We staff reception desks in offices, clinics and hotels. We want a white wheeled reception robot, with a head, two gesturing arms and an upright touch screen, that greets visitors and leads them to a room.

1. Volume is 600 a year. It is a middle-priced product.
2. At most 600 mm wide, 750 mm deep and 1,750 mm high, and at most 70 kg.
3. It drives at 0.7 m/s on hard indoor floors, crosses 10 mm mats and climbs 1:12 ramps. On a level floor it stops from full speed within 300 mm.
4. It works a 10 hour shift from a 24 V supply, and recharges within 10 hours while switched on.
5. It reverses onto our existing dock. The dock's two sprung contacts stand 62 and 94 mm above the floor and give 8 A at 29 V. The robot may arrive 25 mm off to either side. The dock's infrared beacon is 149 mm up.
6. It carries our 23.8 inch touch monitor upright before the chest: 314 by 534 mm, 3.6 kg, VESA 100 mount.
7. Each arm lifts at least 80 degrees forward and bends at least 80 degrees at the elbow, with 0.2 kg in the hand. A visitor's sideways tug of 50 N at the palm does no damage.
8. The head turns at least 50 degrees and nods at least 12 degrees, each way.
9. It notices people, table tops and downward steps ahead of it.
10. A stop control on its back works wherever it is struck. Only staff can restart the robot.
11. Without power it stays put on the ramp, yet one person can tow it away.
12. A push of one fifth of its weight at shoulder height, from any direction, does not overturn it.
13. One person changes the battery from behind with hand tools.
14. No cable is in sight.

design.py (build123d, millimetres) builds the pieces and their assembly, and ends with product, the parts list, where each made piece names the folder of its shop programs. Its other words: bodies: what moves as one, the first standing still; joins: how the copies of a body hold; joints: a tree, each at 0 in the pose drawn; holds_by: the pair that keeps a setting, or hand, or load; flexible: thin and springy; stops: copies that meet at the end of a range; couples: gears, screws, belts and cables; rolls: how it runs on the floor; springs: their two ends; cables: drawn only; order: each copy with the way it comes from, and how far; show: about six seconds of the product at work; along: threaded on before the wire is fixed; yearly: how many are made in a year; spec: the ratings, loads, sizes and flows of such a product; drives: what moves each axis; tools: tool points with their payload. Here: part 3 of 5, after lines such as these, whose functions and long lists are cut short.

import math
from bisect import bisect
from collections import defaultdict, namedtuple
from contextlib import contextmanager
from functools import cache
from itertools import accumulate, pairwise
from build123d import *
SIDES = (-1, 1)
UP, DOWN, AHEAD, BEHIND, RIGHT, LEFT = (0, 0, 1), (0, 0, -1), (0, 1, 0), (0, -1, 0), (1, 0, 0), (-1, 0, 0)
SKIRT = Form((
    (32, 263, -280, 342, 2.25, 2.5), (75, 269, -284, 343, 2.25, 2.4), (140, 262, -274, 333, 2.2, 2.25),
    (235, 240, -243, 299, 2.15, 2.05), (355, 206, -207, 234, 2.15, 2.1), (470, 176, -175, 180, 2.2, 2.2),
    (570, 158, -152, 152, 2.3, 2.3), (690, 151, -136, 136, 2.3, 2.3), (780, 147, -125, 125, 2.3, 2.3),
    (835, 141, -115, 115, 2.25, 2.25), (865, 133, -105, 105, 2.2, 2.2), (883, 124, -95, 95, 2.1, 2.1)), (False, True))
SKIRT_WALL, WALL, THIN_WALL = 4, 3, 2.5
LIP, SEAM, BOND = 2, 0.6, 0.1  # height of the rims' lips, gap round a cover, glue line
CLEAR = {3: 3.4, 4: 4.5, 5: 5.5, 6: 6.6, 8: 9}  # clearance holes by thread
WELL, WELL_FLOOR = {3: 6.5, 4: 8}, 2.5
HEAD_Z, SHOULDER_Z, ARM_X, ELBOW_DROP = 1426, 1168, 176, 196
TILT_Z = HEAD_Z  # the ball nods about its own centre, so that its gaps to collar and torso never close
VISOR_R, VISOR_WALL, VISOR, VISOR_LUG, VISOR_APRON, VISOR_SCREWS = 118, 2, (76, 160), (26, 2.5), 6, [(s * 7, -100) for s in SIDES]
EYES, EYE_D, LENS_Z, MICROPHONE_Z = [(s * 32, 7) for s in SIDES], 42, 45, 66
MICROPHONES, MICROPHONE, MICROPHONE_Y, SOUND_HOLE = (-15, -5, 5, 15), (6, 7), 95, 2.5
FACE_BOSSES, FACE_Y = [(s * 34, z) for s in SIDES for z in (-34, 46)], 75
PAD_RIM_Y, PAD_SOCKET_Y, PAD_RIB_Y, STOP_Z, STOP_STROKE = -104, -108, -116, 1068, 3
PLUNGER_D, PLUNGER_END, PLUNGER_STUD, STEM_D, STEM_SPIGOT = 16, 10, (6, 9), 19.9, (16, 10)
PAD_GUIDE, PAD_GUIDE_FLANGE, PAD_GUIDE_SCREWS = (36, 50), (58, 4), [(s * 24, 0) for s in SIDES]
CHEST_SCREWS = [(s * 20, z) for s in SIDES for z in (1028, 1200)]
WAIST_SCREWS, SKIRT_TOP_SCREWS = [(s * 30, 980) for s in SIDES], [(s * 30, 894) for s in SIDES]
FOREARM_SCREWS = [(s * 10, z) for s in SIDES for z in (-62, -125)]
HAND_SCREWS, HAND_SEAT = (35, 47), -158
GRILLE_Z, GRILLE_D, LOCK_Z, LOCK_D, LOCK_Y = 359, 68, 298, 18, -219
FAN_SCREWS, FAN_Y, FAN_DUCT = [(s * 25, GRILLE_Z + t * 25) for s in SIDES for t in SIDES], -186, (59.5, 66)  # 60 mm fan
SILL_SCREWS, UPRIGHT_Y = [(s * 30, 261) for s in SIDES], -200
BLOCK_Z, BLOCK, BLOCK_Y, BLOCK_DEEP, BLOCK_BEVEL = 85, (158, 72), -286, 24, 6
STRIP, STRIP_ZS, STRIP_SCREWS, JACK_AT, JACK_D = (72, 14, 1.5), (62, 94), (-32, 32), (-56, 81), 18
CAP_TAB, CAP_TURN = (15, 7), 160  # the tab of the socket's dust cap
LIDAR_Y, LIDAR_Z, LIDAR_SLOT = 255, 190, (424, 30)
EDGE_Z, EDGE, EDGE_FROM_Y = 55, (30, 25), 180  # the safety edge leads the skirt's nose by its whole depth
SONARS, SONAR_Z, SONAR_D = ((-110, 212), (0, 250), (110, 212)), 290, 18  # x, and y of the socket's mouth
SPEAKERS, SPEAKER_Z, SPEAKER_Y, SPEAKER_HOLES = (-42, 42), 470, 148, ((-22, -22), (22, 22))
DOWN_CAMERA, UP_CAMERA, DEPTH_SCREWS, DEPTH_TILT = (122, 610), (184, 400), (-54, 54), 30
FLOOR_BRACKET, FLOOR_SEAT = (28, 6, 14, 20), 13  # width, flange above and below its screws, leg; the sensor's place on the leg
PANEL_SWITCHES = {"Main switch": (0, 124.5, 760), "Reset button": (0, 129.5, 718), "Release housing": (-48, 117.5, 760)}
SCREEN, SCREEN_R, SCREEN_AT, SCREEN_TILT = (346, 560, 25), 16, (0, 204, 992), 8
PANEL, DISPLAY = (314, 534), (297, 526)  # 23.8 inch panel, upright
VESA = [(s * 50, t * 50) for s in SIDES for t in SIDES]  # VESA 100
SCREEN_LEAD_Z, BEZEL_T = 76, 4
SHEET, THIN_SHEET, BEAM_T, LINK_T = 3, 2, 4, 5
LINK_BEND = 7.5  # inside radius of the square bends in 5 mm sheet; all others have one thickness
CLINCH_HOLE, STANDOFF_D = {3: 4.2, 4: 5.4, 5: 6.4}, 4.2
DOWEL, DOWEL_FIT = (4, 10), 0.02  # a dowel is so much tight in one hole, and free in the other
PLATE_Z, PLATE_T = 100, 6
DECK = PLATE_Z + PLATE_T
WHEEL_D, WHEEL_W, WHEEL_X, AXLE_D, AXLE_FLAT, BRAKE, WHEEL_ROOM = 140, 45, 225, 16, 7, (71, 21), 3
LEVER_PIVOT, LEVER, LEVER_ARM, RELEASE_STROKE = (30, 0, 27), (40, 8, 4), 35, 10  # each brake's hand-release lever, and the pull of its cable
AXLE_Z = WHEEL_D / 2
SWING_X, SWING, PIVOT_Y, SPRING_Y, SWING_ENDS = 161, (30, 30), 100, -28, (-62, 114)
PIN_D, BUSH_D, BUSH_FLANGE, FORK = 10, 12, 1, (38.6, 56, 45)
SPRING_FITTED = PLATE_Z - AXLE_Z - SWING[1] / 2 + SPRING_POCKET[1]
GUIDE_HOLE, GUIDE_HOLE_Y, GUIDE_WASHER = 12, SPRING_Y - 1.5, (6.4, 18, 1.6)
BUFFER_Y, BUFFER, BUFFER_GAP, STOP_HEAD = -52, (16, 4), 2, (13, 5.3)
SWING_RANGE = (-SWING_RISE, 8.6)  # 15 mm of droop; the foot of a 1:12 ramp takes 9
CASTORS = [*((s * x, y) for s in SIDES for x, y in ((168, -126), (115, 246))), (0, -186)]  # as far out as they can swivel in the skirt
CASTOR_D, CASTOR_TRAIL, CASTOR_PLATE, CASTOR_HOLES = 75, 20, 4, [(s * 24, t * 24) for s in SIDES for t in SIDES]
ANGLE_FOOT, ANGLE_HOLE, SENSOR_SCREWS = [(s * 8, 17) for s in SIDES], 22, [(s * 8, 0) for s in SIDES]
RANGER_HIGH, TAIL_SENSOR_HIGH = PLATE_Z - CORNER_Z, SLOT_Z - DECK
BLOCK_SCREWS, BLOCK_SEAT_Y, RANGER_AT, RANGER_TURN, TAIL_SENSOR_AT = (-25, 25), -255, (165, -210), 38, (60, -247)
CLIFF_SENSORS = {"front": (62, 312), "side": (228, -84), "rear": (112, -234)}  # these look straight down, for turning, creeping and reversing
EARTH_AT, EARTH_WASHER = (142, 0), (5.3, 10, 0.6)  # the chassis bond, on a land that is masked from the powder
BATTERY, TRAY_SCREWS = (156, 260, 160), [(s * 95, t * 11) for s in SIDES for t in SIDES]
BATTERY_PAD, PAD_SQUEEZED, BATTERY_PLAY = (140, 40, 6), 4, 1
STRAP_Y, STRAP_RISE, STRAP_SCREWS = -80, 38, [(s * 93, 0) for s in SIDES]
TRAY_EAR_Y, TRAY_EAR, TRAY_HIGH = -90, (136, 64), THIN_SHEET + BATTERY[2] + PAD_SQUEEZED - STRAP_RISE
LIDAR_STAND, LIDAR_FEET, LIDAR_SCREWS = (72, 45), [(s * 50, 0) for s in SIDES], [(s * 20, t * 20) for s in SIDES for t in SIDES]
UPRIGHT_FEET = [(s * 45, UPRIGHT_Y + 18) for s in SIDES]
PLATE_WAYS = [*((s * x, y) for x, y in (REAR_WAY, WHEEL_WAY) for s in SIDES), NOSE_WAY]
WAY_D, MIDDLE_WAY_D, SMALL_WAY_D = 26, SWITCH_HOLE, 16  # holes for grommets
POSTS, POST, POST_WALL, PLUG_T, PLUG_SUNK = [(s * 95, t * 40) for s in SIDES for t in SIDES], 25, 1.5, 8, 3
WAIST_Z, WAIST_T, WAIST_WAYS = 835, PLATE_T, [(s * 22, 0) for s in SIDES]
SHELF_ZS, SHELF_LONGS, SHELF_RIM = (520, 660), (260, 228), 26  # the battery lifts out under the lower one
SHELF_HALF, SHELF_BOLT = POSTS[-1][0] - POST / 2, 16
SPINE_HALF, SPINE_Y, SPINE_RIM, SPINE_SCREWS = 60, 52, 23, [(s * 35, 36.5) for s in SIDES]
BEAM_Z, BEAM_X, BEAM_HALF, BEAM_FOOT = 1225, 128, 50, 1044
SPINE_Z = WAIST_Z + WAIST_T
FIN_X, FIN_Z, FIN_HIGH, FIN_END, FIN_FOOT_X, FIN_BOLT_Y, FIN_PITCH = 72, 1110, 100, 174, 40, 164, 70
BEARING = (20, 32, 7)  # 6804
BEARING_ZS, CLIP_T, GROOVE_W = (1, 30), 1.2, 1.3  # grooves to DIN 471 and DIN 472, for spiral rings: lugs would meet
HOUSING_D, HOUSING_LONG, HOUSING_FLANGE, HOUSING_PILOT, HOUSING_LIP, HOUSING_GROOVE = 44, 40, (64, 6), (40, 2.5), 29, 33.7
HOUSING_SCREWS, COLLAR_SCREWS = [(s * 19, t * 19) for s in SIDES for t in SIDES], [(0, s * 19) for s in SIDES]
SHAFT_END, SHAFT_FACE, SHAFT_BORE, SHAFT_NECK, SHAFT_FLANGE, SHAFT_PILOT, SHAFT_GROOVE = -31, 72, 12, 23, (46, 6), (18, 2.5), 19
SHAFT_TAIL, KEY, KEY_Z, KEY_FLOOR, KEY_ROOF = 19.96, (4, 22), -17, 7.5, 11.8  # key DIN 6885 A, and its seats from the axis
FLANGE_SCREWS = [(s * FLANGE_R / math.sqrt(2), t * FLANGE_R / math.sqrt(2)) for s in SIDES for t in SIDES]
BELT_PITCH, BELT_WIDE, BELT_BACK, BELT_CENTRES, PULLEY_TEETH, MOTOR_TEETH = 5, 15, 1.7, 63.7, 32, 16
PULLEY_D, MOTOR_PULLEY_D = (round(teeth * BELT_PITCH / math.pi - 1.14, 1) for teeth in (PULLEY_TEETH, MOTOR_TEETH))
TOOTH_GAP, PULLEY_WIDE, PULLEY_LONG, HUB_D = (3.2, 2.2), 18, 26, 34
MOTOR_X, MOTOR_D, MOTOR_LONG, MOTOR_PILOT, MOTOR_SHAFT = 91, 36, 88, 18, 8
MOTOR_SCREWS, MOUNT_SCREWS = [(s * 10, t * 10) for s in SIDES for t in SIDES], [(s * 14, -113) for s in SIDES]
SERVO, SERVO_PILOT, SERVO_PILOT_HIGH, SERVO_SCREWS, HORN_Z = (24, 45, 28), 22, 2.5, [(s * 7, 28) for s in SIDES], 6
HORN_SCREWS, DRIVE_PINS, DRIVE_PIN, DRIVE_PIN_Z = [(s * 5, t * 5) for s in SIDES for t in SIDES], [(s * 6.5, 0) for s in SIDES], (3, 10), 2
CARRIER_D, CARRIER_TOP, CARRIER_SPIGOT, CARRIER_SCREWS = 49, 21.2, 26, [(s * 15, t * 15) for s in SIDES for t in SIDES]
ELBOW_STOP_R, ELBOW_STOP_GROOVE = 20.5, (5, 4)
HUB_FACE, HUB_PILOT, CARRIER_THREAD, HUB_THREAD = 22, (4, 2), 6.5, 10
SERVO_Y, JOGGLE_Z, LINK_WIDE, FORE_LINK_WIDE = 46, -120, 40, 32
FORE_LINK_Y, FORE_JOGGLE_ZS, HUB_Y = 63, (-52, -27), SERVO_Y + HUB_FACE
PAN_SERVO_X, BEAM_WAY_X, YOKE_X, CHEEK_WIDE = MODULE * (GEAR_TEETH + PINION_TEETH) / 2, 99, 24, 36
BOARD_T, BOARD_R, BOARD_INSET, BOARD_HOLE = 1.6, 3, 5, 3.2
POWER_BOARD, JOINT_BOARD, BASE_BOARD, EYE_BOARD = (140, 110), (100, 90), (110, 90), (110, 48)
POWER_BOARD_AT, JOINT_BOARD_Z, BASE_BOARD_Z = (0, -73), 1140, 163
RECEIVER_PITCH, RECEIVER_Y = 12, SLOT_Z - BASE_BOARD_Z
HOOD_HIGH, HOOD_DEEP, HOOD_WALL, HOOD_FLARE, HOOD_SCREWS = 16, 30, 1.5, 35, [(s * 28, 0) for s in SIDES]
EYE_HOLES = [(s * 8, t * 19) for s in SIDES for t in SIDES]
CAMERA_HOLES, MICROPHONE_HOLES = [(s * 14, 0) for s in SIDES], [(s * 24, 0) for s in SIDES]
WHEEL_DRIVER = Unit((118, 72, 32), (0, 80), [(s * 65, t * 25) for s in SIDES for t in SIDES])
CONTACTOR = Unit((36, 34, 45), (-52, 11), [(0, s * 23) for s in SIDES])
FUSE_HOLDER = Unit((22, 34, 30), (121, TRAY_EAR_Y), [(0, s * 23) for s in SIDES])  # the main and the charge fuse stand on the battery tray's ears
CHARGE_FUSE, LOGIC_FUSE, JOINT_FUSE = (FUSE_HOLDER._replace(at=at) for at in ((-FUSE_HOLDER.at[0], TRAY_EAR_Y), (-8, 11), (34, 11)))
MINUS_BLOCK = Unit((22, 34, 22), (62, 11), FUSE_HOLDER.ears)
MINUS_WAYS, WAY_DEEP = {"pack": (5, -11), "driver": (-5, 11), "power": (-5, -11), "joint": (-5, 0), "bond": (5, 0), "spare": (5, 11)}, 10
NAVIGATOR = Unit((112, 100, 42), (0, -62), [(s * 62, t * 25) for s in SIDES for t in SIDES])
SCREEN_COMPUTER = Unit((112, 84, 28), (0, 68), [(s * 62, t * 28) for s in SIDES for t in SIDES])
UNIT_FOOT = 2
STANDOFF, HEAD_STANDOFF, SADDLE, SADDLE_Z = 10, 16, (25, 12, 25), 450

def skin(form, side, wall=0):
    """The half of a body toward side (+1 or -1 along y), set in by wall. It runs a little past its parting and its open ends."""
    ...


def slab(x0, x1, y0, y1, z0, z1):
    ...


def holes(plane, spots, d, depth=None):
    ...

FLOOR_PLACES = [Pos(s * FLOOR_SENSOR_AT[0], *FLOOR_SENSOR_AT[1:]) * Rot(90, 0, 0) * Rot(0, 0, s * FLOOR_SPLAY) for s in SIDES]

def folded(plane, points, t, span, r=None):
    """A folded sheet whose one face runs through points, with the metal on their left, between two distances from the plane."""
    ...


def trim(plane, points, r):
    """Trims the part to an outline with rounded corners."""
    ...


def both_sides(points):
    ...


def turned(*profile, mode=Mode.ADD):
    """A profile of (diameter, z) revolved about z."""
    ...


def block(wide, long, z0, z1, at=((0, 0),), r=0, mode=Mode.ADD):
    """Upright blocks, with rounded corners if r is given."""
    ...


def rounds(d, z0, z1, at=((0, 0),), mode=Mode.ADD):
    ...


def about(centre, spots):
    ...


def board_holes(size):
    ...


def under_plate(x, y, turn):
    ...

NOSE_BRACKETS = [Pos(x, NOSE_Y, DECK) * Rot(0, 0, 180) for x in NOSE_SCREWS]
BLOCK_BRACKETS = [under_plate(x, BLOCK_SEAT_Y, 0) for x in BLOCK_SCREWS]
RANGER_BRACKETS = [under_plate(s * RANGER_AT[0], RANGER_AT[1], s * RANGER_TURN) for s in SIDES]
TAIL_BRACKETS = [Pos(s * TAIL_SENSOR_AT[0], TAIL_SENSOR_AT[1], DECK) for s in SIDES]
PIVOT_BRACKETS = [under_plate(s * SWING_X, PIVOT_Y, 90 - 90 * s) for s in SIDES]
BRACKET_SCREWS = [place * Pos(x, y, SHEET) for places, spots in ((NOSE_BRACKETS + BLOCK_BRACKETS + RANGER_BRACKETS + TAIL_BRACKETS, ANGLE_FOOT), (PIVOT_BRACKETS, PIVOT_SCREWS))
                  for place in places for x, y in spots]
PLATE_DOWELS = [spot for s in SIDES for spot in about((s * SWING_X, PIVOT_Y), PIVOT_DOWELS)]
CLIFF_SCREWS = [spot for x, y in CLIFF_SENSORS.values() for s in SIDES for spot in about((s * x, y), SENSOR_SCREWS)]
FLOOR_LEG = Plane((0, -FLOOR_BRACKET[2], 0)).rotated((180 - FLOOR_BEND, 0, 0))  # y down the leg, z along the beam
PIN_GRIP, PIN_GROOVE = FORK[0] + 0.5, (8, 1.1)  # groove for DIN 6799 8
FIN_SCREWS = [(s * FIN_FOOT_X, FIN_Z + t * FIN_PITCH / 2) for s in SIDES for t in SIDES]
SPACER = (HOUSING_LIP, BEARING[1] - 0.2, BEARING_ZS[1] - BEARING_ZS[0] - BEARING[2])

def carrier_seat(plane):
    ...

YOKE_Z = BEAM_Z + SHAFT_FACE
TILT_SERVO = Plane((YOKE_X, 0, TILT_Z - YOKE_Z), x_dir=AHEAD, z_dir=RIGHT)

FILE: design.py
@cache
def make_fore_link():
    half, face, head, (low, high) = FORE_LINK_WIDE / 2, FORE_LINK_Y + LINK_T, HUB_Y + LINK_T, FORE_JOGGLE_ZS
    with BuildPart() as link:
        folded(Plane.YZ, [(HAND_SCREWS[0] - 7, HAND_SEAT), (face, HAND_SEAT), (face, low), (head, high), (head, half)], LINK_T, (-half, half), LINK_BEND)
        fillet(link.edges().filter_by(Axis.Y).group_by(Axis.Z)[-1], half - 1)
        holes(Plane.XZ, [(0, 0)], HUB_PILOT[0] + 0.2)
        holes(Plane.XZ, HORN_SCREWS + FOREARM_SCREWS, CLEAR[3])
        holes(Plane.XZ, [(0, -ELBOW_STOP_R)], DOWEL[0] - DOWEL_FIT)
        holes(Plane.XY.offset(HAND_SEAT), [(0, y) for y in HAND_SCREWS], CLEAR[3])
    return link.part


@cache
def make_yoke_cheek():
    axis = TILT_Z - YOKE_Z
    top = axis + SERVO_SCREWS[0][1] + 7
    with BuildPart() as cheek:
        folded(Plane.XZ, [(3, 0), (YOKE_X + LINK_T, 0), (YOKE_X + LINK_T, top)], LINK_T, (-30, 30), LINK_BEND)
        with BuildSketch(Plane.YZ):
            RectangleRounded(CHEEK_WIDE, 2 * top, 6)
            with Locations((0, axis)):
                Circle(CARRIER_D / 2)
        extrude(amount=2 * YOKE_X, mode=Mode.INTERSECT)
        holes(Plane.XY, [(0, 0)], SHAFT_PILOT[0] + 0.2)
        holes(Plane.XY, FLANGE_SCREWS[2:], CLEAR[4])
        holes(Plane.YZ, about((0, axis), VISOR_SCREWS), 3)
        carrier_seat(TILT_SERVO)
    return cheek.part


HEAD_STANDOFFS = {"Eye board": about((0, EYES[0][1]), EYE_HOLES), "Camera": about((0, LENS_Z), CAMERA_HOLES), "Microphone array": about((0, MICROPHONE_Z), MICROPHONE_HOLES)}
HEAD_WAY_Z = -42


@cache
def make_head_bracket():  # about the head's centre
    half, ear, low, high = YOKE_X + HUB_FACE + SHEET, 15, -60, 78
    with BuildPart() as bracket:
        folded(Plane.XY, both_sides([(half, -ear), (half, FACE_Y)]), SHEET, (low, high))
        trim(Plane.YZ, [(-ear, -ear), (ear, -ear), (55, low), (90, low), (90, high), (55, high), (ear, ear), (-ear, ear)], 6)
        holes(Plane.YZ, HORN_SCREWS, CLEAR[3])
        with BuildSketch(Plane.YZ), Locations((-ear, 0)):  # slot that slides onto the servo hub's pilot
            SlotCenterToCenter(2 * ear, HUB_PILOT[0] + 0.2)
        extrude(amount=half, mode=Mode.SUBTRACT)
        holes(Plane.XZ, FACE_BOSSES, CLEAR[4])
        holes(Plane.XZ, [spot for spots in HEAD_STANDOFFS.values() for spot in spots], STANDOFF_D)
        holes(Plane.XZ, [(0, HEAD_WAY_Z)], MIDDLE_WAY_D)
        holes(Plane.XZ, [(0, LENS_Z), (0, MICROPHONE_Z)], SMALL_WAY_D)
    return bracket.part


# ---------------------------------------------------------------- circuit boards

def bare_board(size, spots=None):
    with BuildPart() as board:
        block(*size, 0, BOARD_T, r=BOARD_R)
        holes(Plane.XY, spots or board_holes(size), BOARD_HOLE)
    return board.part


def make_power_board():
    return bare_board(POWER_BOARD)


def make_joint_board():
    return bare_board(JOINT_BOARD)


BASE_BOARD_HOLES = board_holes(BASE_BOARD) + about((0, RECEIVER_Y), HOOD_SCREWS)


def make_base_board():
    return bare_board(BASE_BOARD, BASE_BOARD_HOLES)


def make_eye_board():
    return bare_board(EYE_BOARD, EYE_HOLES)


@cache
def make_dock_hood():
    """Three tunnels over the docking receivers: the middle one looks straight back, the others each to its own side"""
    flare, near, far = HOOD_DEEP * math.tan(math.radians(HOOD_FLARE)), (RECEIVER_PITCH + HOOD_WALL) / 2, (3 * RECEIVER_PITCH - HOOD_WALL) / 2
    with BuildPart() as hood:
        with BuildSketch(Plane.XZ):
            Polygon(*both_sides([(far + 2, 0), (far + 2 + flare, HOOD_DEEP)]), align=None)
        extrude(amount=HOOD_HIGH / 2, both=True)
        block(2 * HOOD_SCREWS[-1][0] + 8, 8, 0, 10, r=3)
        with BuildSketch(Plane.XZ):
            Polygon((near, 0), (far, 0), (far + flare, HOOD_DEEP), (near, HOOD_DEEP), align=None)
            mirror(about=Plane.YZ)
            Rectangle(RECEIVER_PITCH - HOOD_WALL, 2 * HOOD_DEEP)
        extrude(amount=HOOD_HIGH / 2 - HOOD_WALL, both=True, mode=Mode.SUBTRACT)
        rounds(2.3, 0, 9, HOOD_SCREWS, Mode.SUBTRACT)
    return hood.part


# ---------------------------------------------------------------- standard parts

def ring(bore, outside, high, edge=0):
    corner = (edge,) if edge else ()
    with BuildPart() as part:
        turned((bore, 0, *corner), (outside, 0, *corner), (outside, high, *corner), (bore, high, *corner))
    return part.part


def hexagon(across, z0, z1, mode=Mode.ADD):
    with BuildSketch(Plane.XY.offset(z0), mode=Mode.PRIVATE) as plan:
        RegularPolygon(across / 2, 6, major_radius=False)
    extrude(plan.sketch, amount=z1 - z0, mode=mode)


@cache
def make_cap_screw(d, long):  # ISO 4762
    head, key = {3: (5.5, 2.5), 4: (7, 3), 5: (8.5, 4), 6: (10, 5), 8: (13, 6)}[d]
    with BuildPart() as screw:
        turned((0, -long), (d, -long, 0.12 * d), (d, 0), (head, 0), (head, d, 0.1 * d), (0, d))
        hexagon(key, d / 2, d, Mode.SUBTRACT)
    return screw.part


@cache
def make_stop_screw():  # ISO 4017 M8 x 25
    across, high = STOP_HEAD
    with BuildPart() as screw:
        turned((0, -25), (8, -25, 1), (8, 0), (0, 0))
        hexagon(across, 0, high)
    return screw.part


@cache
def make_button_screw(long):  # ISO 7380 M3
    with BuildPart() as screw:
        turned((0, -long), (3, -long, 0.36), (3, 0), (5.7, 0), (5.7, 0.25), (5.2, 0.66), (2.6, 1.65), (0, 1.65))
        hexagon(2, 0.6, 1.65, Mode.SUBTRACT)
    return screw.part


@cache
def make_tapping_screw(d, long):
    with BuildPart() as screw:
        turned((0, -long), (0.2 * d, -long), (d, 0.8 * d - long), (d, 0), (1.9 * d, 0), (1.9 * d, 0.48 * d), (1.27 * d, 0.83 * d), (0, 0.83 * d))
        for size in ((d, 0.2 * d), (0.2 * d, d)):
            block(*size, 0.4 * d, d, mode=Mode.SUBTRACT)
    return screw.part


@cache
def make_set_screw(d, long):  # ISO 4026
    with BuildPart() as screw:
        turned((0, -long), (d, -long, 0.12 * d), (d, 0), (0, 0))
        hexagon(d / 2, -d / 2, 0, Mode.SUBTRACT)
    return screw.part


@cache
def make_nut(d, across, high):
    with BuildPart() as nut:
        hexagon(across, 0, high)
        turned((d, 0), (1.16 * across, 0, high / 6), (1.16 * across, high, high / 6), (d, high), mode=Mode.INTERSECT)
    return nut.part


@cache
def make_washer(bore, outside, high):
    return ring(bore, outside, high)


@cache
def make_clinch_nut(d):
    outside = {4: 7.9, 5: 8.7}[d]
    with BuildPart() as nut:
        turned((d, -0.9), (CLINCH_HOLE[d], -0.9), (CLINCH_HOLE[d], 0), (outside, 0), (outside, 2), (d, 2))
    return nut.part


@cache
def make_standoff(long):
    return ring(3, STANDOFF_D, long)


@cache
def make_insert(d, long):
    with BuildPart() as insert:
        turned((d, 0), (d + 1, 0), (d + 1, -long), (d, -long))
    return insert.part


@cache
def make_pin(d, long):  # stop pins and disc magnets
    with BuildPart() as pin:
        turned((0, 0), (d, 0), (d, long, 0.3), (0, long))
    return pin.part


@cache
def make_dowel(d, long):  # ISO 2338
    with BuildPart() as dowel:
        turned((0, 0), (d, 0, d / 10), (d, long, d / 10), (0, long))
    return dowel.part


@cache
def make_clip(bore, outside, high, gap):  # E-clip, and the two-turn spiral rings drawn as one turn
    with BuildPart() as clip:
        add(ring(bore, outside, high))
        block(outside, gap, 0, high, [(outside / 2, 0)], mode=Mode.SUBTRACT)
    return clip.part


@cache
def make_inner_ring(wide):  # balls and seals are drawn as part of the outer ring
    return ring(BEARING[0], 23.8, wide, 0.3)


@cache
def make_outer_ring(wide):
    return ring(24, BEARING[1], wide, 0.3)


@cache
def make_bush():
    with BuildPart() as bush:
        turned((PIN_D + 0.02, -10), (BUSH_D + 0.04, -10, 0.3), (BUSH_D + 0.04, 0), (18, 0), (18, BUSH_FLANGE, 0.5), (PIN_D + 0.02, BUSH_FLANGE, 0.5))
    return bush.part


@cache
def make_cable_bush():  # split: it is sprung over the leads once their plugs are through the shaft; its ribs are left off
    with BuildPart() as bush:
        turned((SHAFT_BORE - 1.4, -10), (SHAFT_BORE + 0.2, -10, 0.4), (SHAFT_BORE + 0.2, 0), (17.5, 0), (17.5, 3, 0.5), (SHAFT_BORE - 1.4, 3, 1.5))
        block(SHAFT_BORE, 0.8, -10, 3, [(SHAFT_BORE / 2, 0)], mode=Mode.SUBTRACT)
    return bush.part


@cache
def make_key():
    with BuildPart() as key:
        with BuildSketch(Plane.YZ.offset(KEY_FLOOR)), Locations((0, KEY_Z)):
            SlotOverall(KEY[1], KEY[0], rotation=90)
        extrude(amount=KEY[0])
    return key.part


LUG, LUG_Y = (14, 0.8), BLOCK_Y + WALL + 2.4


@cache
def make_ring_terminal(d):
    with BuildPart() as lug:
        block(LUG[0] + d, 2 * d, 0, LUG[1], [((LUG[0] - d) / 2, 0)], r=d - 0.5)
        Hole(d / 2 + 0.1)
    return lug.part


@cache
def make_cable_saddle():  # its latch is left off
    wide, long, high = SADDLE
    with BuildPart() as clip:
        block(wide, long, 0, high, r=1)
        block(wide - 2.4, long, 1.5, high - 1.2, mode=Mode.SUBTRACT)
    return clip.part


def make_battery_pad():
    with BuildPart() as pad:
        block(*BATTERY_PAD[:2], -BATTERY_PAD[2], 0, r=3)
    return pad.part


SONAR_BODY = 16


@cache
def make_sonar_sleeve():  # its socket squeezes it by 15%
    with BuildPart() as sleeve:
        turned((SONAR_BODY, -10), (SONAR_D + 2.6, -10, 0.8), (SONAR_D + 2.6, 0), (24, 0), (24, 2), (SONAR_BODY, 2))
    return sleeve.part


@cache
def make_buffer():
    with BuildPart() as buffer:
        turned((0, 0), (BUFFER[0], 0), (BUFFER[0] - 2.5, -BUFFER[1]), (0, -BUFFER[1]))
    return buffer.part


@cache
def make_grommet(hole, plate):  # slit: the plugs pass the bare hole, and the grommet goes round their leads afterwards
    lip, bore = round(1.12 * hole), hole - 6
    with BuildPart() as grommet:
        turned((bore, 2, 0.8), (lip, 2, 0.8), (lip, 0), (hole, 0), (hole, -plate), (lip, -plate), (lip, -plate - 2, 1.5), (bore, -plate - 2, 0.8))
        block(lip, 0.3, -plate - 2, 2, [(lip / 2, 0)], mode=Mode.SUBTRACT)
    return grommet.part


@cache
def make_terminal_boot():  # the room for nut and lug is left off
    with BuildPart() as boot:
        turned((5.6, 0), (14, 0), (14, 7), (9, 11), (7, 11), (5.6, 8))
    return boot.part


def make_dust_cap():
    reach, wide = CAP_TAB
    with BuildPart() as cap:
        turned((0, 3), (JACK_D + 1, 3, 1), (JACK_D + 1, 0), (8.4, 0), (8.4, -5, 0.6), (4, -5), (4, 0), (0, 0))
        block(reach, wide, 0, 2, [(reach / 2, 0)], r=3)
    return cap.part


# ---------------------------------------------------------------- bought units

AXLE_SEAT = (WHEEL_X - SWING_X - SWING[0] / 2, WHEEL_X - SWING_X + SWING[0] / 2)
AXLE_END = AXLE_SEAT[1] + 11


@cache
def make_hub_stator():  # z inboard from the wheel's middle; the spring-applied brake stands between wheel and swing arm
    (collar, face), end, (drum, long), half = AXLE_SEAT, 3 - WHEEL_W / 2, BRAKE, WHEEL_W / 2
    with BuildPart() as stator:
        turned((0, end), (AXLE_D, end), (AXLE_D, -12), (100, -12, 2), (100, 12, 2), (22, 12), (22, half + 1), (drum, half + 1), (drum, half + long, 1), (22, half + long),
               (22, collar), (AXLE_D - 0.03, collar), (AXLE_D - 0.03, face - 1, 0.5), (12, face - 1), (12, AXLE_END, 1), (0, AXLE_END))
        block(4, AXLE_D, collar + 2, face, [(AXLE_FLAT + 2, 0)], mode=Mode.SUBTRACT)
        # The release lever's seat, and the arm that takes its cable's sheath
        (x, _, z), (reach, wide, thick) = LEVER_PIVOT, LEVER
        block(reach + 2, wide + 4, half + long - 3, half + long, [(x + reach / 2 + 1, 0)])
        rounds(5.2, z, collar, [(x + LEVER_ARM, 0)], Mode.SUBTRACT)
        block(reach, wide + 0.1, z - thick / 2 - 0.05, z + thick + 1, [(x + reach / 2 - thick, 0)], mode=Mode.SUBTRACT)
        with Locations(Plane(LEVER_PIVOT, z_dir=AHEAD)):
            Cylinder(thick / 2 - 0.45, 2 * wide + 0.1, mode=Mode.SUBTRACT)
    return stator.part


@cache
def make_brake_lever():  # in the stator's frame; pulled inboard, it lifts the brake's armature
    (x, _, z), (reach, wide, thick) = LEVER_PIVOT, LEVER
    with BuildPart() as lever:
        with BuildSketch(Plane.XZ), Locations((x + reach / 2, z)):
            SlotCenterToCenter(reach, thick)
        extrude(amount=wide / 2, both=True)
        with Locations(Plane(LEVER_PIVOT, z_dir=AHEAD)):
            Cylinder(thick / 2 - 0.5, 2 * wide)
    return lever.part


@cache
def make_hub_wheel():
    half = WHEEL_W / 2
    with BuildPart() as wheel:
        turned((0, -half), (WHEEL_D, -half), (WHEEL_D, half), (22.1, half), (22.1, 12.1), (101, 12.1), (101, -12.1), (AXLE_D + 0.1, -12.1), (AXLE_D + 0.1, 2.5 - half), (0, 2.5 - half))
        fillet(wheel.edges().filter_by(GeomType.CIRCLE).group_by(SortBy.RADIUS)[-1], 9)
    return wheel.part


@cache
def make_castor_mount():
    with BuildPart() as mount:
        block(62, 62, -CASTOR_PLATE, 0, r=6)
        turned((0, 0), (46, 0), (46, -11), (12, -11), (12, -16.2), (20, -16.2), (20, -19), (0, -19))
        holes(Plane.XY, CASTOR_HOLES, CLEAR[6])
    return mount.part


CASTOR_AXLE = (0, -CASTOR_TRAIL, CASTOR_D / 2 - PLATE_Z)


@cache
def make_castor_fork():
    _, y, z = CASTOR_AXLE
    with BuildPart() as fork:
        with BuildSketch(Plane.YZ) as side:
            Polygon((22, -11.1), (-24, -11.1), (y - 12, z - 10), (y + 8, z - 10), (22, -22), align=None)
            fillet(side.vertices().group_by(Axis.Y)[0], 8)
        extrude(amount=16, both=True)
        block(26, 120, -PLATE_Z, -16.1, mode=Mode.SUBTRACT)
        Hole(6.05)
        with Locations(Plane(CASTOR_AXLE, z_dir=RIGHT)):
            Cylinder(4, 36)
    return fork.part


@cache
def make_castor_wheel():
    with BuildPart() as wheel:
        turned((8.1, -12.9), (20, -12.9), (20, -12), (CASTOR_D, -12, 4), (CASTOR_D, 12, 4), (20, 12), (20, 12.9), (8.1, 12.9))
    return wheel.part


def sockets(z, spots, size=(12, 8)):
    """Keyed sockets that stand on a unit's face."""
    block(*size, z, z + 5, spots)
    block(size[0] - 2, size[1] - 2, z + 2, z + 5, spots, mode=Mode.SUBTRACT)
    block(2, 2, z + 2, z + 5, about((0, size[1] / 2 - 0.5), spots), mode=Mode.SUBTRACT)


BATTERY_SOCKETS = {"plus": (57, -116), "data": (19, -116), "minus": (-19, -116), "charge": (-57, -116)}


def make_battery():
    with BuildPart() as pack:
        block(*BATTERY[:2], 0, BATTERY[2])
        fillet(pack.edges(), 4)
        sockets(BATTERY[2], BATTERY_SOCKETS.values(), (16, 12))
        block(20, 110, BATTERY[2], BATTERY[2] + 26, [(0, 5)])  # the handle
        block(20, 94, BATTERY[2], BATTERY[2] + 21, [(0, 5)], mode=Mode.SUBTRACT)
    return pack.part


def cased(unit, fins=0):
    """A unit's case on its foot, with cooling fins."""
    (wide, long, high), (x, y) = unit.size, unit.ears[-1]
    block(max(wide, 2 * x + 10), max(long, 2 * y + 10), 0, UNIT_FOOT, r=3)
    block(wide, long, UNIT_FOOT, high, r=3)
    holes(Plane.XY, unit.ears, CLEAR[3])
    if fins:
        block(4, long - 36, high - 6, high, [(8 * k - 4 * (fins - 1), 0) for k in range(fins)], mode=Mode.SUBTRACT)


def unit_sockets(unit):
    """A row of five along the rear edge, then five along the front edge."""
    return [(22 * k, s * (unit.size[1] / 2 - 8)) for s in SIDES for k in range(-2, 3)]


def finned_unit(unit):
    with BuildPart() as case:
        cased(unit, 12)
        sockets(unit.size[2], unit_sockets(unit))
    return case.part


def make_wheel_driver():
    return finned_unit(WHEEL_DRIVER)


def make_navigation_computer():
    return finned_unit(NAVIGATOR)


def make_screen_computer():
    return finned_unit(SCREEN_COMPUTER)


STUDS, COIL_SOCKET = [(0, s * 11) for s in SIDES], (-11, 0)


def switchgear(unit):
    cased(unit)
    rounds(6, unit.size[2], unit.size[2] + 8, STUDS)


def make_contactor():
    with BuildPart() as contactor:
        switchgear(CONTACTOR)
        sockets(CONTACTOR.size[2], [COIL_SOCKET])
    return contactor.part


def make_minus_block():  # one copper bar with a spring clamp for each wire
    high = MINUS_BLOCK.size[2]
    with BuildPart() as terminals:
        cased(MINUS_BLOCK)
        rounds(6, high - WAY_DEEP, high, MINUS_WAYS.values(), Mode.SUBTRACT)
    return terminals.part


SWITCH_TABS, SWITCH_DEEP = [(s * 5, 0) for s in SIDES], 42


def make_main_switch():
    with BuildPart() as switch:
        turned((0, -34), (20, -34), (20, -14), (22, -14), (22, 0), (28, 0), (28, 5, 1), (0, 5))
        block(6, 22, 5, 18, r=2.5)
        block(1, 6.3, -SWITCH_DEEP, -34, SWITCH_TABS)
    return switch.part


def make_reset_button():  # worked by the staff's key; its turn is left off
    with BuildPart() as button:
        turned((0, -SWITCH_DEEP), (20, -SWITCH_DEEP), (20, -14), (22, -14), (22, 0), (28, 0), (28, 5, 1), (21, 5), (21, 4), (0, 4))
        block(2, 8, -10, 4, mode=Mode.SUBTRACT)
    return button.part


RELEASE_TAIL = -22


def make_release_housing():
    with BuildPart() as housing:
        turned((12, -30), (20, -30), (20, -14), (22, -14), (22, 0), (28, 0), (28, 5, 1), (10.1, 5), (10.1, RELEASE_TAIL + 4 + RELEASE_STROKE),
               (16.1, RELEASE_TAIL + 4 + RELEASE_STROKE), (16.1, RELEASE_TAIL), (12, RELEASE_TAIL))
    return housing.part


def make_release_handle():  # the robot is towed by it; let go, it springs back and the brakes close
    with BuildPart() as handle:
        turned((0, RELEASE_TAIL), (16, RELEASE_TAIL), (16, RELEASE_TAIL + 4), (10, RELEASE_TAIL + 4), (10, 36), (0, 36))
        block(14, 64, 34, 46, r=6)
    return handle.part


def make_safety_edge():  # it switches after 3 mm and gives 17 more; from the creep of 0.15 m/s, with the relays' 30 ms, the robot stops in 13
    high, thick = EDGE
    with BuildPart() as edge:
        add(slab(-300, 300, EDGE_FROM_Y, 400, EDGE_Z - high / 2, EDGE_Z + high / 2))
        add(skin(SKIRT, 1, -thick), mode=Mode.INTERSECT)
        add(skin(SKIRT, 1, -BOND), mode=Mode.SUBTRACT)
    return edge.part


@cache
def make_fuse_holder():
    with BuildPart() as holder:
        switchgear(FUSE_HOLDER)
        block(19, 5, FUSE_HOLDER.size[2], FUSE_HOLDER.size[2] + 7, r=1)
    return holder.part


def make_lidar():
    with BuildPart() as lidar:
        block(56, 56, 0, 26, r=8)
        turned((0, 26), (54, 26), (48, 54, 3), (0, 54))
        holes(Plane.XY, LIDAR_SCREWS, 3, 8)
    return lidar.part


@cache
def make_sonar():  # z rearward from its socket's mouth
    with BuildPart() as sonar:
        turned((0, -21), (SONAR_BODY + 0.2, -21, 1), (SONAR_BODY + 0.2, 2), (20, 2), (20, 10, 1), (0, 10))
    return sonar.part


@cache
def make_range_sensor():
    with BuildPart() as sensor:
        block(28, 12, 0, 8, r=2)
        rounds(6, 8, 10, [(s * 4, 0) for s in SIDES])
        holes(Plane.XY, SENSOR_SCREWS, 3, 6.5)
    return sensor.part


def make_depth_camera():  # z rearward from its bosses
    with BuildPart() as camera:
        block(2 * DEPTH_SCREWS[1] + 12, 12, 0, 2, r=3)
        front = Plane.XY.rotated((-DEPTH_TILT, 0, 0)).offset(-10)
        with BuildSketch(front):
            RectangleRounded(82, 20, 6)
        extrude(amount=24)
        with BuildSketch(front), GridLocations(28, 0, 3, 1):
            Circle(4.5)
        extrude(amount=-2)
        holes(Plane.XY, [(x, 0) for x in DEPTH_SCREWS], CLEAR[3])
    return camera.part


@cache
def make_speaker():
    with BuildPart() as speaker:
        block(52, 52, 0, 2, r=5)
        turned((0, 2), (48, 2), (28, 12), (32, 12), (32, 22), (0, 22))
        turned((0, 0), (44, 0), (14, 8), (0, 6), mode=Mode.SUBTRACT)
        holes(Plane.XY, SPEAKER_HOLES, CLEAR[3])
    return speaker.part


def make_fan():
    with BuildPart() as fan:
        block(60, 60, 0, 15, r=4)
        Hole(28.5)
        rounds(24, 0, 14)
        block(60, 3, 0, 2)
        with PolarLocations(19, 7), Locations(Pos(0, 0, 7) * Rot(40, 0, 0)):
            Box(16, 11, 1)
        holes(Plane.XY, about((0, -GRILLE_Z), FAN_SCREWS), 4.3)
    return fan.part


LOCK_BARREL, LOCK_LONG = UPRIGHT_Y + SHEET - LOCK_Y, 29


def make_lock():  # a hexagon key turns its threaded stem into the lock tab's nut
    with BuildPart() as lock:
        turned((0, -LOCK_LONG), (5, -LOCK_LONG, 0.6), (5, -LOCK_BARREL), (12, -LOCK_BARREL), (12, 0), (LOCK_D, 0), (LOCK_D, 6, 1.5), (0, 6))
        hexagon(5, 1, 6, Mode.SUBTRACT)
    return lock.part


def make_charging_socket():
    with BuildPart() as socket:
        turned((0, -18), (9, -18), (9, -13), (12, -13), (12, 0), (JACK_D, 0), (JACK_D, 3, 0.8), (8, 3), (8, -8), (2, -8), (2, 0), (0, 0))
    return socket.part


def make_stop_switch():  # z rearward from the spine's face
    with BuildPart() as switch:
        turned((0, -36), (20, -36), (20, -14), (22, -14), (22, 0), (29, 0), (29, 6, 1), (PLUNGER_D + 0.1, 6), (PLUNGER_D + 0.1, -6),
               (18.1, -6), (18.1, -8 - STOP_STROKE), (0, -8 - STOP_STROKE))
    return switch.part


def make_stop_plunger():
    stud, tip = PLUNGER_STUD[0], PLUNGER_END + PLUNGER_STUD[1]
    with BuildPart() as plunger:
        turned((0, -8), (18, -8), (18, -6), (PLUNGER_D, -6), (PLUNGER_D, PLUNGER_END, 0.5), (stud, PLUNGER_END), (stud, tip, 0.7), (0, tip))
    return plunger.part


@cache
def make_shoulder_motor():  # gearbox, motor and encoder behind z = 0
    with BuildPart() as motor:
        turned((0, -MOTOR_LONG), (30, -MOTOR_LONG, 1), (30, -78), (MOTOR_D - 1, -78), (MOTOR_D - 1, -38), (MOTOR_D, -38), (MOTOR_D, 0, 0.5), (MOTOR_PILOT, 0),
               (MOTOR_PILOT, 2, 0.3), (MOTOR_SHAFT + 0.05, 2), (MOTOR_SHAFT + 0.05, -12), (18.1, -12), (18.1, -16.1), (0, -16.1))
        holes(Plane.XY, MOTOR_SCREWS, 3, 7)
    return motor.part


@cache
def make_motor_shaft():
    with BuildPart() as shaft:
        turned((0, -16.05), (18, -16.05), (18, -12.05), (MOTOR_SHAFT, -12.05), (MOTOR_SHAFT, 31, 0.5), (0, 31))
        block(2, MOTOR_SHAFT, 8, 31, [(MOTOR_SHAFT / 2 + 0.5, 0)], mode=Mode.SUBTRACT)
    return shaft.part


@cache
def make_motor_pulley():
    wide, deep = TOOTH_GAP
    with BuildPart() as pulley:
        with BuildSketch():
            Circle(MOTOR_PULLEY_D / 2)
            with PolarLocations(MOTOR_PULLEY_D / 2, MOTOR_TEETH):
                SlotOverall(2 * deep, wide, mode=Mode.SUBTRACT)
        extrude(amount=PULLEY_WIDE)
        for z in (0, PULLEY_WIDE - 1):
            rounds(MOTOR_PULLEY_D + 6, z, z + 1)
        rounds(18, PULLEY_WIDE, PULLEY_LONG - 1)
        Hole(MOTOR_SHAFT / 2 + 0.01)
        holes(Plane.YZ.offset(9), [(0, (PULLEY_WIDE + PULLEY_LONG) / 2)], 4, 9)
    return pulley.part


def belt_loop(grow, mode):
    big, small = PULLEY_D / 2 + grow, MOTOR_PULLEY_D / 2 + grow
    sine = (big - small) / BELT_CENTRES
    with Locations((0, -BELT_CENTRES)):
        Circle(small, mode=mode)
    Circle(big, mode=mode)
    Polygon(*both_sides([(r * math.sqrt(1 - sine ** 2), y - r * sine) for r, y in ((small, -BELT_CENTRES), (big, 0))]), align=None, mode=mode)


@cache
def make_belt():  # its teeth are left off
    with BuildPart() as belt:
        with BuildSketch():
            belt_loop(BELT_BACK, Mode.ADD)
            belt_loop(0.02, Mode.SUBTRACT)
        extrude(amount=BELT_WIDE / 2, both=True)
    return belt.part


@cache
def make_home_sensor():
    with BuildPart() as sensor:
        rounds(5, -5, 14)
        hexagon(8, 0, 3)
    return sensor.part


SERVO_SOCKET = (0, SERVO[1] - SERVO[0] / 2, -10)


@cache
def make_servo():
    wide, long, deep = SERVO
    with BuildPart() as case:
        block(wide, long, -deep, 0, [(0, (long - wide) / 2)], r=3)
        turned((0, 0), (SERVO_PILOT, 0), (SERVO_PILOT, SERVO_PILOT_HIGH, 0.3), (20, SERVO_PILOT_HIGH), (20, 0.9), (0, 0.9))
        turned((0, 1), (8.05, 1), (8.05, -8), (14.1, -8), (14.1, -11.1), (0, -11.1), mode=Mode.SUBTRACT)
        holes(Plane.XY, SERVO_SCREWS, 3, 7)
        with Locations(SERVO_SOCKET):
            Box(10, 4, 5, mode=Mode.SUBTRACT)
    return case.part


@cache
def make_servo_horn():
    with BuildPart() as horn:
        turned((0, -11.05), (14, -11.05), (14, -8.05), (8, -8.05), (8, 1), (19.5, 1), (19.5, HORN_Z), (0, HORN_Z))
        holes(Plane.XY.offset(HORN_Z), HORN_SCREWS, 3, HORN_Z - 1)
        holes(Plane.XY.offset(HORN_Z), DRIVE_PINS, DRIVE_PIN[0] + 0.08, HORN_Z - 1)
    return horn.part


def make_camera():
    with BuildPart() as camera:
        block(36, 16, 0, BOARD_T, r=2)
        block(14, 14, BOARD_T, 9)
        rounds(11, 9, 20)
        block(8, 5, -4, 0)
        holes(Plane.XY, CAMERA_HOLES, BOARD_HOLE)
    return camera.part


def make_microphone_array():
    with BuildPart() as array:
        block(56, 12, 0, BOARD_T, r=2)
        rounds(MICROPHONE[0], BOARD_T, MICROPHONE[1], [(x, 0) for x in MICROPHONES])
        holes(Plane.XY, MICROPHONE_HOLES, BOARD_HOLE)
    return array.part


def make_touch_panel():  # z forward from its VESA face
    with BuildPart() as panel:
        block(200, 260, 0, 10, r=6)
        block(*PANEL, 10, SCREEN[2] - WALL - 0.1, r=2)
        holes(Plane.XY, VESA, 4, 8)
        block(20, 8, 0, 4, [(0, SCREEN_LEAD_Z)], mode=Mode.SUBTRACT)
    return panel.part


# ---------------------------------------------------------------- places, in the order of assembly

# Screws in metal threads of the chassis, drives and joints go in with medium thread locker; none goes near the ABS shells.

PLACES, BODIES, JOINS, ORDER = defaultdict(list), defaultdict(list, base=[]), [], []
BENCHES = [ORDER]
HAND = {-1: "left", 1: "right"}


def way_of(place, way=UP):
    return [round(v, 4) for v in (place * Pos(way)).position - place.position]


def facing(way, *points, on=Location()):
    """Places at these points of a frame, with their z along way."""
    return [on * Location(Plane(point, z_dir=way)) for point in points]


def spotted(frame, spots, z=0, flip=False):
    """Places at these spots of a frame's plane, looking along its z or against it."""
    return [frame * Pos(x, y, z) * Rot(180 * flip, 0, 0) for x, y in spots]


def wall_frame(y, z=0, x=0):
    """A frame whose x and y are the robot's x and z, and whose z points to the rear."""
    return Pos(x, y, z) * Rot(90, 0, 0)


def copy_of(piece, place, body="base"):
    PLACES[piece].append(place)
    BODIES[body].append(f"{piece}-{len(PLACES[piece])}")
    return BODIES[body][-1]


def step(names, way, travel, **words):
    BENCHES[-1].append({"put": names, **({} if {"path", "in_place"} & set(words) else {"from": list(way), "travel": travel}), **words})


def put(piece, places=Location(), body="base", way=None, travel=40, join=None, **words):
    """Puts copies of a piece on a body. Each comes from way, or else along its own z. Gives the name of the last."""
    batches = defaultdict(list)
    for place in places if isinstance(places, list) else [places]:
        name = copy_of(piece, place, body)
        batches[tuple(way or way_of(place))].append(name)
        if join:
            JOINS.append([name, *join])
    for direction, names in batches.items():
        step(names, direction, travel, **words)
    return name


def put_unit(*parts, way, travel=40, **words):
    """Puts the fixed and moving parts of one bought unit, each (piece, place, body), in one step."""
    names = [copy_of(*part) for part in parts]
    step(names, way, travel, **words)
    return names


@contextmanager
def bench(name, way=UP, travel=100, **words):
    """What is put inside is built aside, and then goes in as one."""
    BENCHES.append([])
    yield
    steps = BENCHES.pop()
    BENCHES[-1].append({"group": name, "steps": steps})
    step([f"@{name}"], way, travel, **words)


def press_in(piece, places, host, body="base"):  # clinch nuts are pressed cold; the knurled inserts are melted in
    put(piece, places, body, travel=8, join=(host, "press"))


def press_standoffs(frame, spots, host, body="base", long=STANDOFF):
    put(f"Standoff M3x{long}", spotted(frame, spots), body, way_of(frame, DOWN), long + 2, (host, "press"))


def fit_board(piece, frame, spots, body="base"):
    put(piece, frame, body)
    put("Button screw M3x6", spotted(frame, spots, BOARD_T), body, travel=10)


def fit_unit(piece, unit, z, studs=()):
    name = put(piece, Pos(*unit.at, z))
    put("Button screw M3x6", spotted(Pos(*unit.at, z), unit.ears, UNIT_FOOT))
    if studs:
        put("Terminal boot", spotted(Pos(*unit.at, z), studs, unit.size[2]), travel=15, join=(name, "press"))


def fit_range_sensor(name, place, high):
    with bench(name, way_of(place)):
        put("Angle bracket", place)
        put("Range sensor", place * wall_frame(0, high))
        put("Button screw M3x8", spotted(place * wall_frame(SHEET, high), SENSOR_SCREWS, flip=True))


POWER_BOARD_PLACE = Pos(*POWER_BOARD_AT, SHELF_ZS[0] - SHEET + STANDOFF)
BASE_BOARD_PLACE = wall_frame(UPRIGHT_Y + SHEET - STANDOFF, BASE_BOARD_Z)

JOINT_BOARD_PLACE = wall_frame(SHEET - SPINE_Y - STANDOFF, JOINT_BOARD_Z)
SWITCH_PLACES = {piece: wall_frame(y, z, x) * Rot(180, 0, 0) for piece, (x, y, z) in PANEL_SWITCHES.items()}
CAMERA_PLACES = wall_frame(*DOWN_CAMERA), wall_frame(*UP_CAMERA) * Rot(0, 0, 180)
FLOOR_SENSORS = [place * Location(FLOOR_LEG) * Pos(0, FLOOR_SEAT) for place in FLOOR_PLACES]
HEAD_PLACE = Pos(0, 0, HEAD_Z)
FACE_BOARDS = HEAD_PLACE * Rot(0, 0, 180) * wall_frame(SHEET - FACE_Y - HEAD_STANDOFF)
SWING_TOP, DROOP = AXLE_Z + SWING[1] / 2, math.radians(SWING_RANGE[1])
GUIDE_HEAD = AXLE_Z - (PIVOT_Y - SPRING_Y + GUIDE_WASHER[1] / 2) * math.tan(DROOP) - SWING[1] / 2 / math.cos(DROOP) - GUIDE_WASHER[2]
EAR_TOP = DECK + TRAY_HIGH
EARTH_LUG = Pos(*EARTH_AT, DECK + EARTH_WASHER[2]) * Rot(0, 0, 180)


def fit_drive_wheel(s):
    swing, inward = f"{HAND[s]} swing", (-s, 0, 0)
    hub = Location(Plane((s * WHEEL_X, 0, AXLE_Z), x_dir=UP, z_dir=inward))
    put("Stop screw", Pos(s * SWING_X, BUFFER_Y, SWING_TOP + BUFFER[1] + BUFFER_GAP + STOP_HEAD[1]) * Rot(180, 0, 0))
    with bench(f"{HAND[s]} drive", DOWN, 120):
        arm = put("Swing arm", Pos(s * SWING_X, 0, AXLE_Z), swing)
        for t in SIDES:
            put("Pivot bush", facing((t, 0, 0), (s * SWING_X + t * SWING[0] / 2, PIVOT_Y, AXLE_Z)), swing, join=(arm, "press"))
        put("Buffer", Pos(s * SWING_X, BUFFER_Y, SWING_TOP) * Rot(180, 0, 0), swing, UP, join=(arm, "glue"))
        put_unit(("Hub stator", hub, swing), ("Hub wheel", hub, f"{HAND[s]} wheel"), ("Brake lever", hub, f"{HAND[s]} brake lever"), way=(s, 0, 0), travel=60)
        put("Axle washer", hub * Pos(0, 0, AXLE_SEAT[1]), swing)
        put("Axle nut", hub * Pos(0, 0, AXLE_SEAT[1] + 2.5), swing)
        put("Set screw M6x8", Pos(s * SWING_X, 0, AXLE_Z + AXLE_FLAT + 8), swing)
        put("Wheel spring", Pos(s * SWING_X, SPRING_Y, PLATE_Z - SPRING_FITTED), swing)
    pin = facing(inward, (s * (SWING_X - FORK[0] / 2), PIVOT_Y, AXLE_Z))[0]
    put("Pivot pin", pin, travel=50)  # with the arm hanging and the spring slack; the guide screw then draws the arm up
    put("E-clip", Location(Plane((s * (SWING_X - FORK[0] / 2 + PIN_GRIP + 0.05), PIVOT_Y, AXLE_Z), x_dir=UP, z_dir=(s, 0, 0))), way=DOWN, travel=20)
    guide = Pos(s * SWING_X, SPRING_Y, GUIDE_HEAD)
    with bench(f"{HAND[s]} spring guide", DOWN, 70):
        put("Cap screw M6x80", guide * Rot(180, 0, 0))
        put("Guide washer", guide, travel=70)
    put("Lock nut M6", Pos(s * SWING_X, SPRING_Y, DECK))
    put("Lock nut M8", Pos(s * SWING_X, BUFFER_Y, DECK))  # once the stop screw is set onto a gauge on its buffer, with the castors held down on a flat table


def fit_chassis():
    plate = put("Base plate", Pos(0, 0, PLATE_Z))
    put("Dowel 4x10", spotted(Pos(0, 0, DECK - DOWEL[1]), PLATE_DOWELS), travel=15, join=(plate, "press"))
    put("Grommet 26", spotted(Pos(0, 0, DECK), PLATE_WAYS), travel=15)
    for k, (x, y) in enumerate(POSTS, 1):
        with bench(f"post {k}"):
            post = put("Post", Pos(x, y, DECK) * Rot(0, 0, 180 * (x < 0)))
            put("Post plug", Pos(x, y, DECK + PLUG_SUNK), way=DOWN, join=(post, "weld"))  # TIG, in the recess
            put("Post plug", Pos(x, y, WAIST_Z - PLUG_SUNK - PLUG_T), join=(post, "weld"))
    put("Cap screw M8x20", spotted(Pos(0, 0, PLATE_Z), POSTS, flip=True))
    for k, (x, y) in enumerate(CASTORS, 1):
        at = Pos(x, y, PLATE_Z)
        put_unit(("Castor mount", at), ("Castor fork", at, f"castor {k}"), ("Castor wheel", facing(RIGHT, CASTOR_AXLE, on=at)[0], f"castor wheel {k}"), way=DOWN)
    put("Cap screw M6x10", spotted(Pos(0, 0, PLATE_Z - CASTOR_PLATE), [p for c in CASTORS for p in about(c, CASTOR_HOLES)], flip=True))
    put("Angle bracket", NOSE_BRACKETS + BLOCK_BRACKETS)
    for s, corner, tail in zip(SIDES, RANGER_BRACKETS, TAIL_BRACKETS):
        fit_range_sensor(f"{HAND[s]} corner sensor", corner, RANGER_HIGH)
        fit_range_sensor(f"{HAND[s]} tail sensor", tail, TAIL_SENSOR_HIGH)
    for name, (x, y) in CLIFF_SENSORS.items():
        put("Floor sensor" if name == "side" else "Range sensor", [under_plate(s * x, y, 0) for s in SIDES])
    put("Button screw M3x10", spotted(Pos(0, 0, DECK), CLIFF_SCREWS))
    put("Pivot bracket", PIVOT_BRACKETS)
    put("Cap screw M5x8", BRACKET_SCREWS)
    put("Earth washer", Pos(*EARTH_AT, DECK))
    put("Earth terminal", EARTH_LUG)
    put("Cap screw M5x8", EARTH_LUG * Pos(0, 0, LUG[1]))
    for s in SIDES:
        fit_drive_wheel(s)
    with bench("lidar"):
        top = Pos(0, LIDAR_Y, DECK + LIDAR_STAND[1])
        put("Lidar stand", Pos(0, LIDAR_Y, DECK))
        put("Lidar", top)
        put("Button screw M3x8", spotted(top, LIDAR_SCREWS, -THIN_SHEET, True))
    put("Cap screw M5x8", spotted(Pos(0, LIDAR_Y, DECK + THIN_SHEET), LIDAR_FEET))
    with bench("battery tray", UP, 740):
        tray = put("Battery tray", Pos(0, 0, DECK))
        press_in("Clinch nut M5", spotted(Pos(0, STRAP_Y, EAR_TOP - THIN_SHEET), STRAP_SCREWS, flip=True), tray)
        fit_unit("Fuse holder", FUSE_HOLDER, EAR_TOP, STUDS)
        fit_unit("Charge fuse", CHARGE_FUSE, EAR_TOP, STUDS)
    put("Cap screw M5x8", spotted(Pos(0, 0, DECK + THIN_SHEET), TRAY_SCREWS))


def fit_battery():
    """The pack goes in and out through the hatch, over the sill, with 41 mm for the hand above its handle. The lock tab follows it."""
    put("Battery", Pos(0, 0, DECK + THIN_SHEET), path=[[0, 0, 160], [0, -45, 22], [0, -400, 0]])
    top, way_out = Pos(0, STRAP_Y, EAR_TOP), [[0, 0, 140], [0, -250, 0]]
    with bench("battery strap", path=way_out):
        strap = put("Battery strap", top)
        put("Battery pad", top * Pos(0, 0, STRAP_RISE), way=DOWN, travel=50, join=(strap, "glue"))
    put("Cap screw M5x10", spotted(top, STRAP_SCREWS, THIN_SHEET), path=way_out)
    inside = wall_frame(UPRIGHT_Y + 2 * SHEET)
    with bench("lock tab", path=[[0, 0, 50], [0, -150, 0]]):
        tab = put("Lock tab", inside * Pos(0, LOCK_Z))
        press_in("Clinch nut M4", spotted(inside, SILL_SCREWS, flip=True), tab)
        press_in("Clinch nut M5", spotted(inside, [(0, LOCK_Z)], flip=True), tab)
    put("Cap screw M4x12", spotted(wall_frame(UPRIGHT_Y - WELL_FLOOR), SILL_SCREWS), travel=50)


def fit_upright():
    with bench("rear upright", UP, 250):
        upright = put("Rear upright", Pos(0, UPRIGHT_Y, DECK))
        press_standoffs(BASE_BOARD_PLACE * Pos(0, 0, -STANDOFF), board_holes(BASE_BOARD), upright)
        with bench("base board", BEHIND, 40):
            put("Base board", BASE_BOARD_PLACE)
            put("Dock hood", BASE_BOARD_PLACE * Pos(0, RECEIVER_Y, BOARD_T))
            put("Tapping screw 2.9x9.5", spotted(BASE_BOARD_PLACE * Pos(0, RECEIVER_Y), HOOD_SCREWS, flip=True))
        put("Button screw M3x6", spotted(BASE_BOARD_PLACE, board_holes(BASE_BOARD), BOARD_T), travel=10)
    put("Cap screw M5x8", spotted(Pos(0, 0, DECK + SHEET), UPRIGHT_FEET))


def fit_charging_block():
    with bench("charging block", BEHIND):
        put("Charging block")
        for z in STRIP_ZS:
            face = wall_frame(BLOCK_Y + 0.5, z)
            with bench(f"contact {z}", BEHIND, 20):
                put("Contact strip", face)
                put("Strip screw", spotted(face, [(x, 0) for x in STRIP_SCREWS], STRIP[2]))
            put("Nut M3", facing(AHEAD, *((x, BLOCK_Y + WALL, z) for x in STRIP_SCREWS)))
            lug = wall_frame(LUG_Y, z, STRIP_SCREWS[1]) * Rot(180, 0, 0)  # between two nuts, clear of the plastic
            put("Ring terminal", lug)
            put("Nut M3", lug * Pos(0, 0, LUG[1]))
        socket = put("Charging socket", spotted(wall_frame(BLOCK_Y), [JACK_AT]))
        put("Socket nut", spotted(wall_frame(BLOCK_Y + WALL), [JACK_AT], flip=True))
        put("Dust cap", wall_frame(BLOCK_Y) * Pos(*JACK_AT, 3) * Rot(0, 0, CAP_TURN), join=(socket, "press"))
        press_in("Insert M4", facing(AHEAD, *((x, BLOCK_SEAT_Y, PLATE_Z - ANGLE_HOLE) for x in BLOCK_SCREWS)), "Charging block-1")
    put("Cap screw M4x10", [facing(AHEAD, (0, SHEET, ANGLE_HOLE), on=place)[0] for place in BLOCK_BRACKETS])


def fit_frame():
    units = ([("Wheel driver", WHEEL_DRIVER, ()), ("Contactor", CONTACTOR, STUDS), ("Branch fuse", LOGIC_FUSE, STUDS), ("Branch fuse", JOINT_FUSE, STUDS),
              ("Minus block", MINUS_BLOCK, ())],
             [("Navigation computer", NAVIGATOR, ()), ("Screen computer", SCREEN_COMPUTER, ())])
    for piece, z, long, carried in zip(("Power shelf", "Computer shelf"), SHELF_ZS, SHELF_LONGS, units):
        bolts = [facing((x, 0, 0), (0, y, z - SHELF_BOLT))[0] for x, y in POSTS]
        with bench(piece.lower(), AHEAD, long):
            board = put(piece, Pos(0, 0, z))
            press_in("Clinch nut M4", [bolt * Pos(0, 0, SHELF_HALF - 0.05 - SHEET) * Rot(180, 0, 0) for bolt in bolts], board)
            for name, unit, studs in carried:
                fit_unit(name, unit, z, studs)
            if piece == "Power shelf":
                press_standoffs(POWER_BOARD_PLACE * Pos(0, 0, -STANDOFF), board_holes(POWER_BOARD), board)
                fit_board("Power board", POWER_BOARD_PLACE, board_holes(POWER_BOARD))
        put("Cap screw M4x10", [bolt * Pos(0, 0, SHELF_HALF + POST_WALL) for bolt in bolts])
    for s in SIDES:
        put("Cable saddle", Location(Plane((s * (SHELF_HALF - 0.05), 0, z - SHELF_BOLT), AHEAD, (s, 0, 0))), join=(board, "glue"))
    for k, (x, y) in enumerate(POSTS, 1):
        put("Cable saddle", Location(Plane((x, y + math.copysign(POST / 2, y), SADDLE_Z), RIGHT, (0, y, 0))), join=(f"Post-{k}", "glue"))
    spine_screws = [(x, s * y) for x, y in SPINE_SCREWS for s in SIDES]
    with bench("spine"):
        put("Waist plate", Pos(0, 0, WAIST_Z))
        put("Grommet 26", spotted(Pos(0, 0, SPINE_Z), WAIST_WAYS), travel=15)
        for side, name in zip(SIDES, ("rear spine", "front spine")):
            turn = Rot(0, 0, 90 - 90 * side)
            inside = turn * wall_frame(SPINE_Y - SHEET)
            with bench(name):
                half = put("Spine", turn * Pos(0, 0, SPINE_Z))
                press_in("Clinch nut M5", spotted(turn, SPINE_SCREWS, SPINE_Z + SHEET) + spotted(turn, SPINE_SCREWS, BEAM_Z - BEAM_T - SHEET, True), half)
                press_in("Clinch nut M4", spotted(inside, WAIST_SCREWS + SKIRT_TOP_SCREWS), half)
                if side > 0:
                    press_in("Clinch nut M4", spotted(inside, CHEST_SCREWS), half)
                    press_in("Clinch nut M5", spotted(inside, FIN_SCREWS), half)
                    put("Cable saddle", spotted(inside, [(21, 1004)]), join=(half, "glue"))
                    put("Grommet 22", spotted(inside, [(0, STOP_Z)]), travel=15)
                else:
                    press_in("Clinch nut M4", spotted(inside, about((0, STOP_Z), PAD_GUIDE_SCREWS)), half)
                    press_standoffs(JOINT_BOARD_PLACE * Pos(0, 0, -STANDOFF), board_holes(JOINT_BOARD), half)
                    switch = wall_frame(-SPINE_Y, STOP_Z)
                    put_unit(("Stop switch", switch), ("Stop plunger", switch, "stop pad"), way=BEHIND)
                    put("Switch nut", spotted(inside, [(0, STOP_Z)]))
                    put("Pad stem", switch, "stop pad")
                    put("Pad guide", switch, travel=70)
                    put("Cap screw M4x10", spotted(switch, PAD_GUIDE_SCREWS, PAD_GUIDE_FLANGE[1]))
                    fit_board("Joint board", JOINT_BOARD_PLACE, board_holes(JOINT_BOARD))
        put("Cap screw M5x12", spotted(Pos(0, 0, WAIST_Z), spine_screws, flip=True))
    put("Cap screw M8x20", spotted(Pos(0, 0, SPINE_Z), POSTS))
    with bench("shoulder girdle", UP, 500):
        fit_girdle()
    put("Cap screw M5x10", spotted(Pos(0, 0, BEAM_Z), spine_screws))
    put("Screen fin", [Pos(0, SPINE_Y, FIN_Z) * Rot(0, turn, 0) for turn in (180, 0)], way=AHEAD)
    put("Cap screw M5x10", spotted(wall_frame(SPINE_Y + SHEET), FIN_SCREWS, flip=True))


def fit_housing(seat, body):
    """A housing with its two bearings, screwed to the beam."""
    inward = way_of(seat, DOWN)
    with bench(f"{body} housing", way_of(seat), 20):
        put("Joint housing", seat)
        for z in reversed(BEARING_ZS):
            put_unit(("Outer ring", seat * Pos(0, 0, z)), ("Inner ring", seat * Pos(0, 0, z), body), way=inward, travel=45)
            if z == BEARING_ZS[1]:
                put("Bearing spacer", seat * Pos(0, 0, z - SPACER[2]), way=inward)
        put("Bore circlip", seat * Pos(0, 0, BEARING_ZS[0] - CLIP_T), way=inward, travel=10)
    put("Cap screw M4x10", spotted(seat, HOUSING_SCREWS, HOUSING_FLANGE[1]))


def line_shaft(name, place, body):
    put("Cable bush", place * Pos(0, 0, SHAFT_FACE + SHAFT_PILOT[1]), body, travel=15, join=(name, "press"))
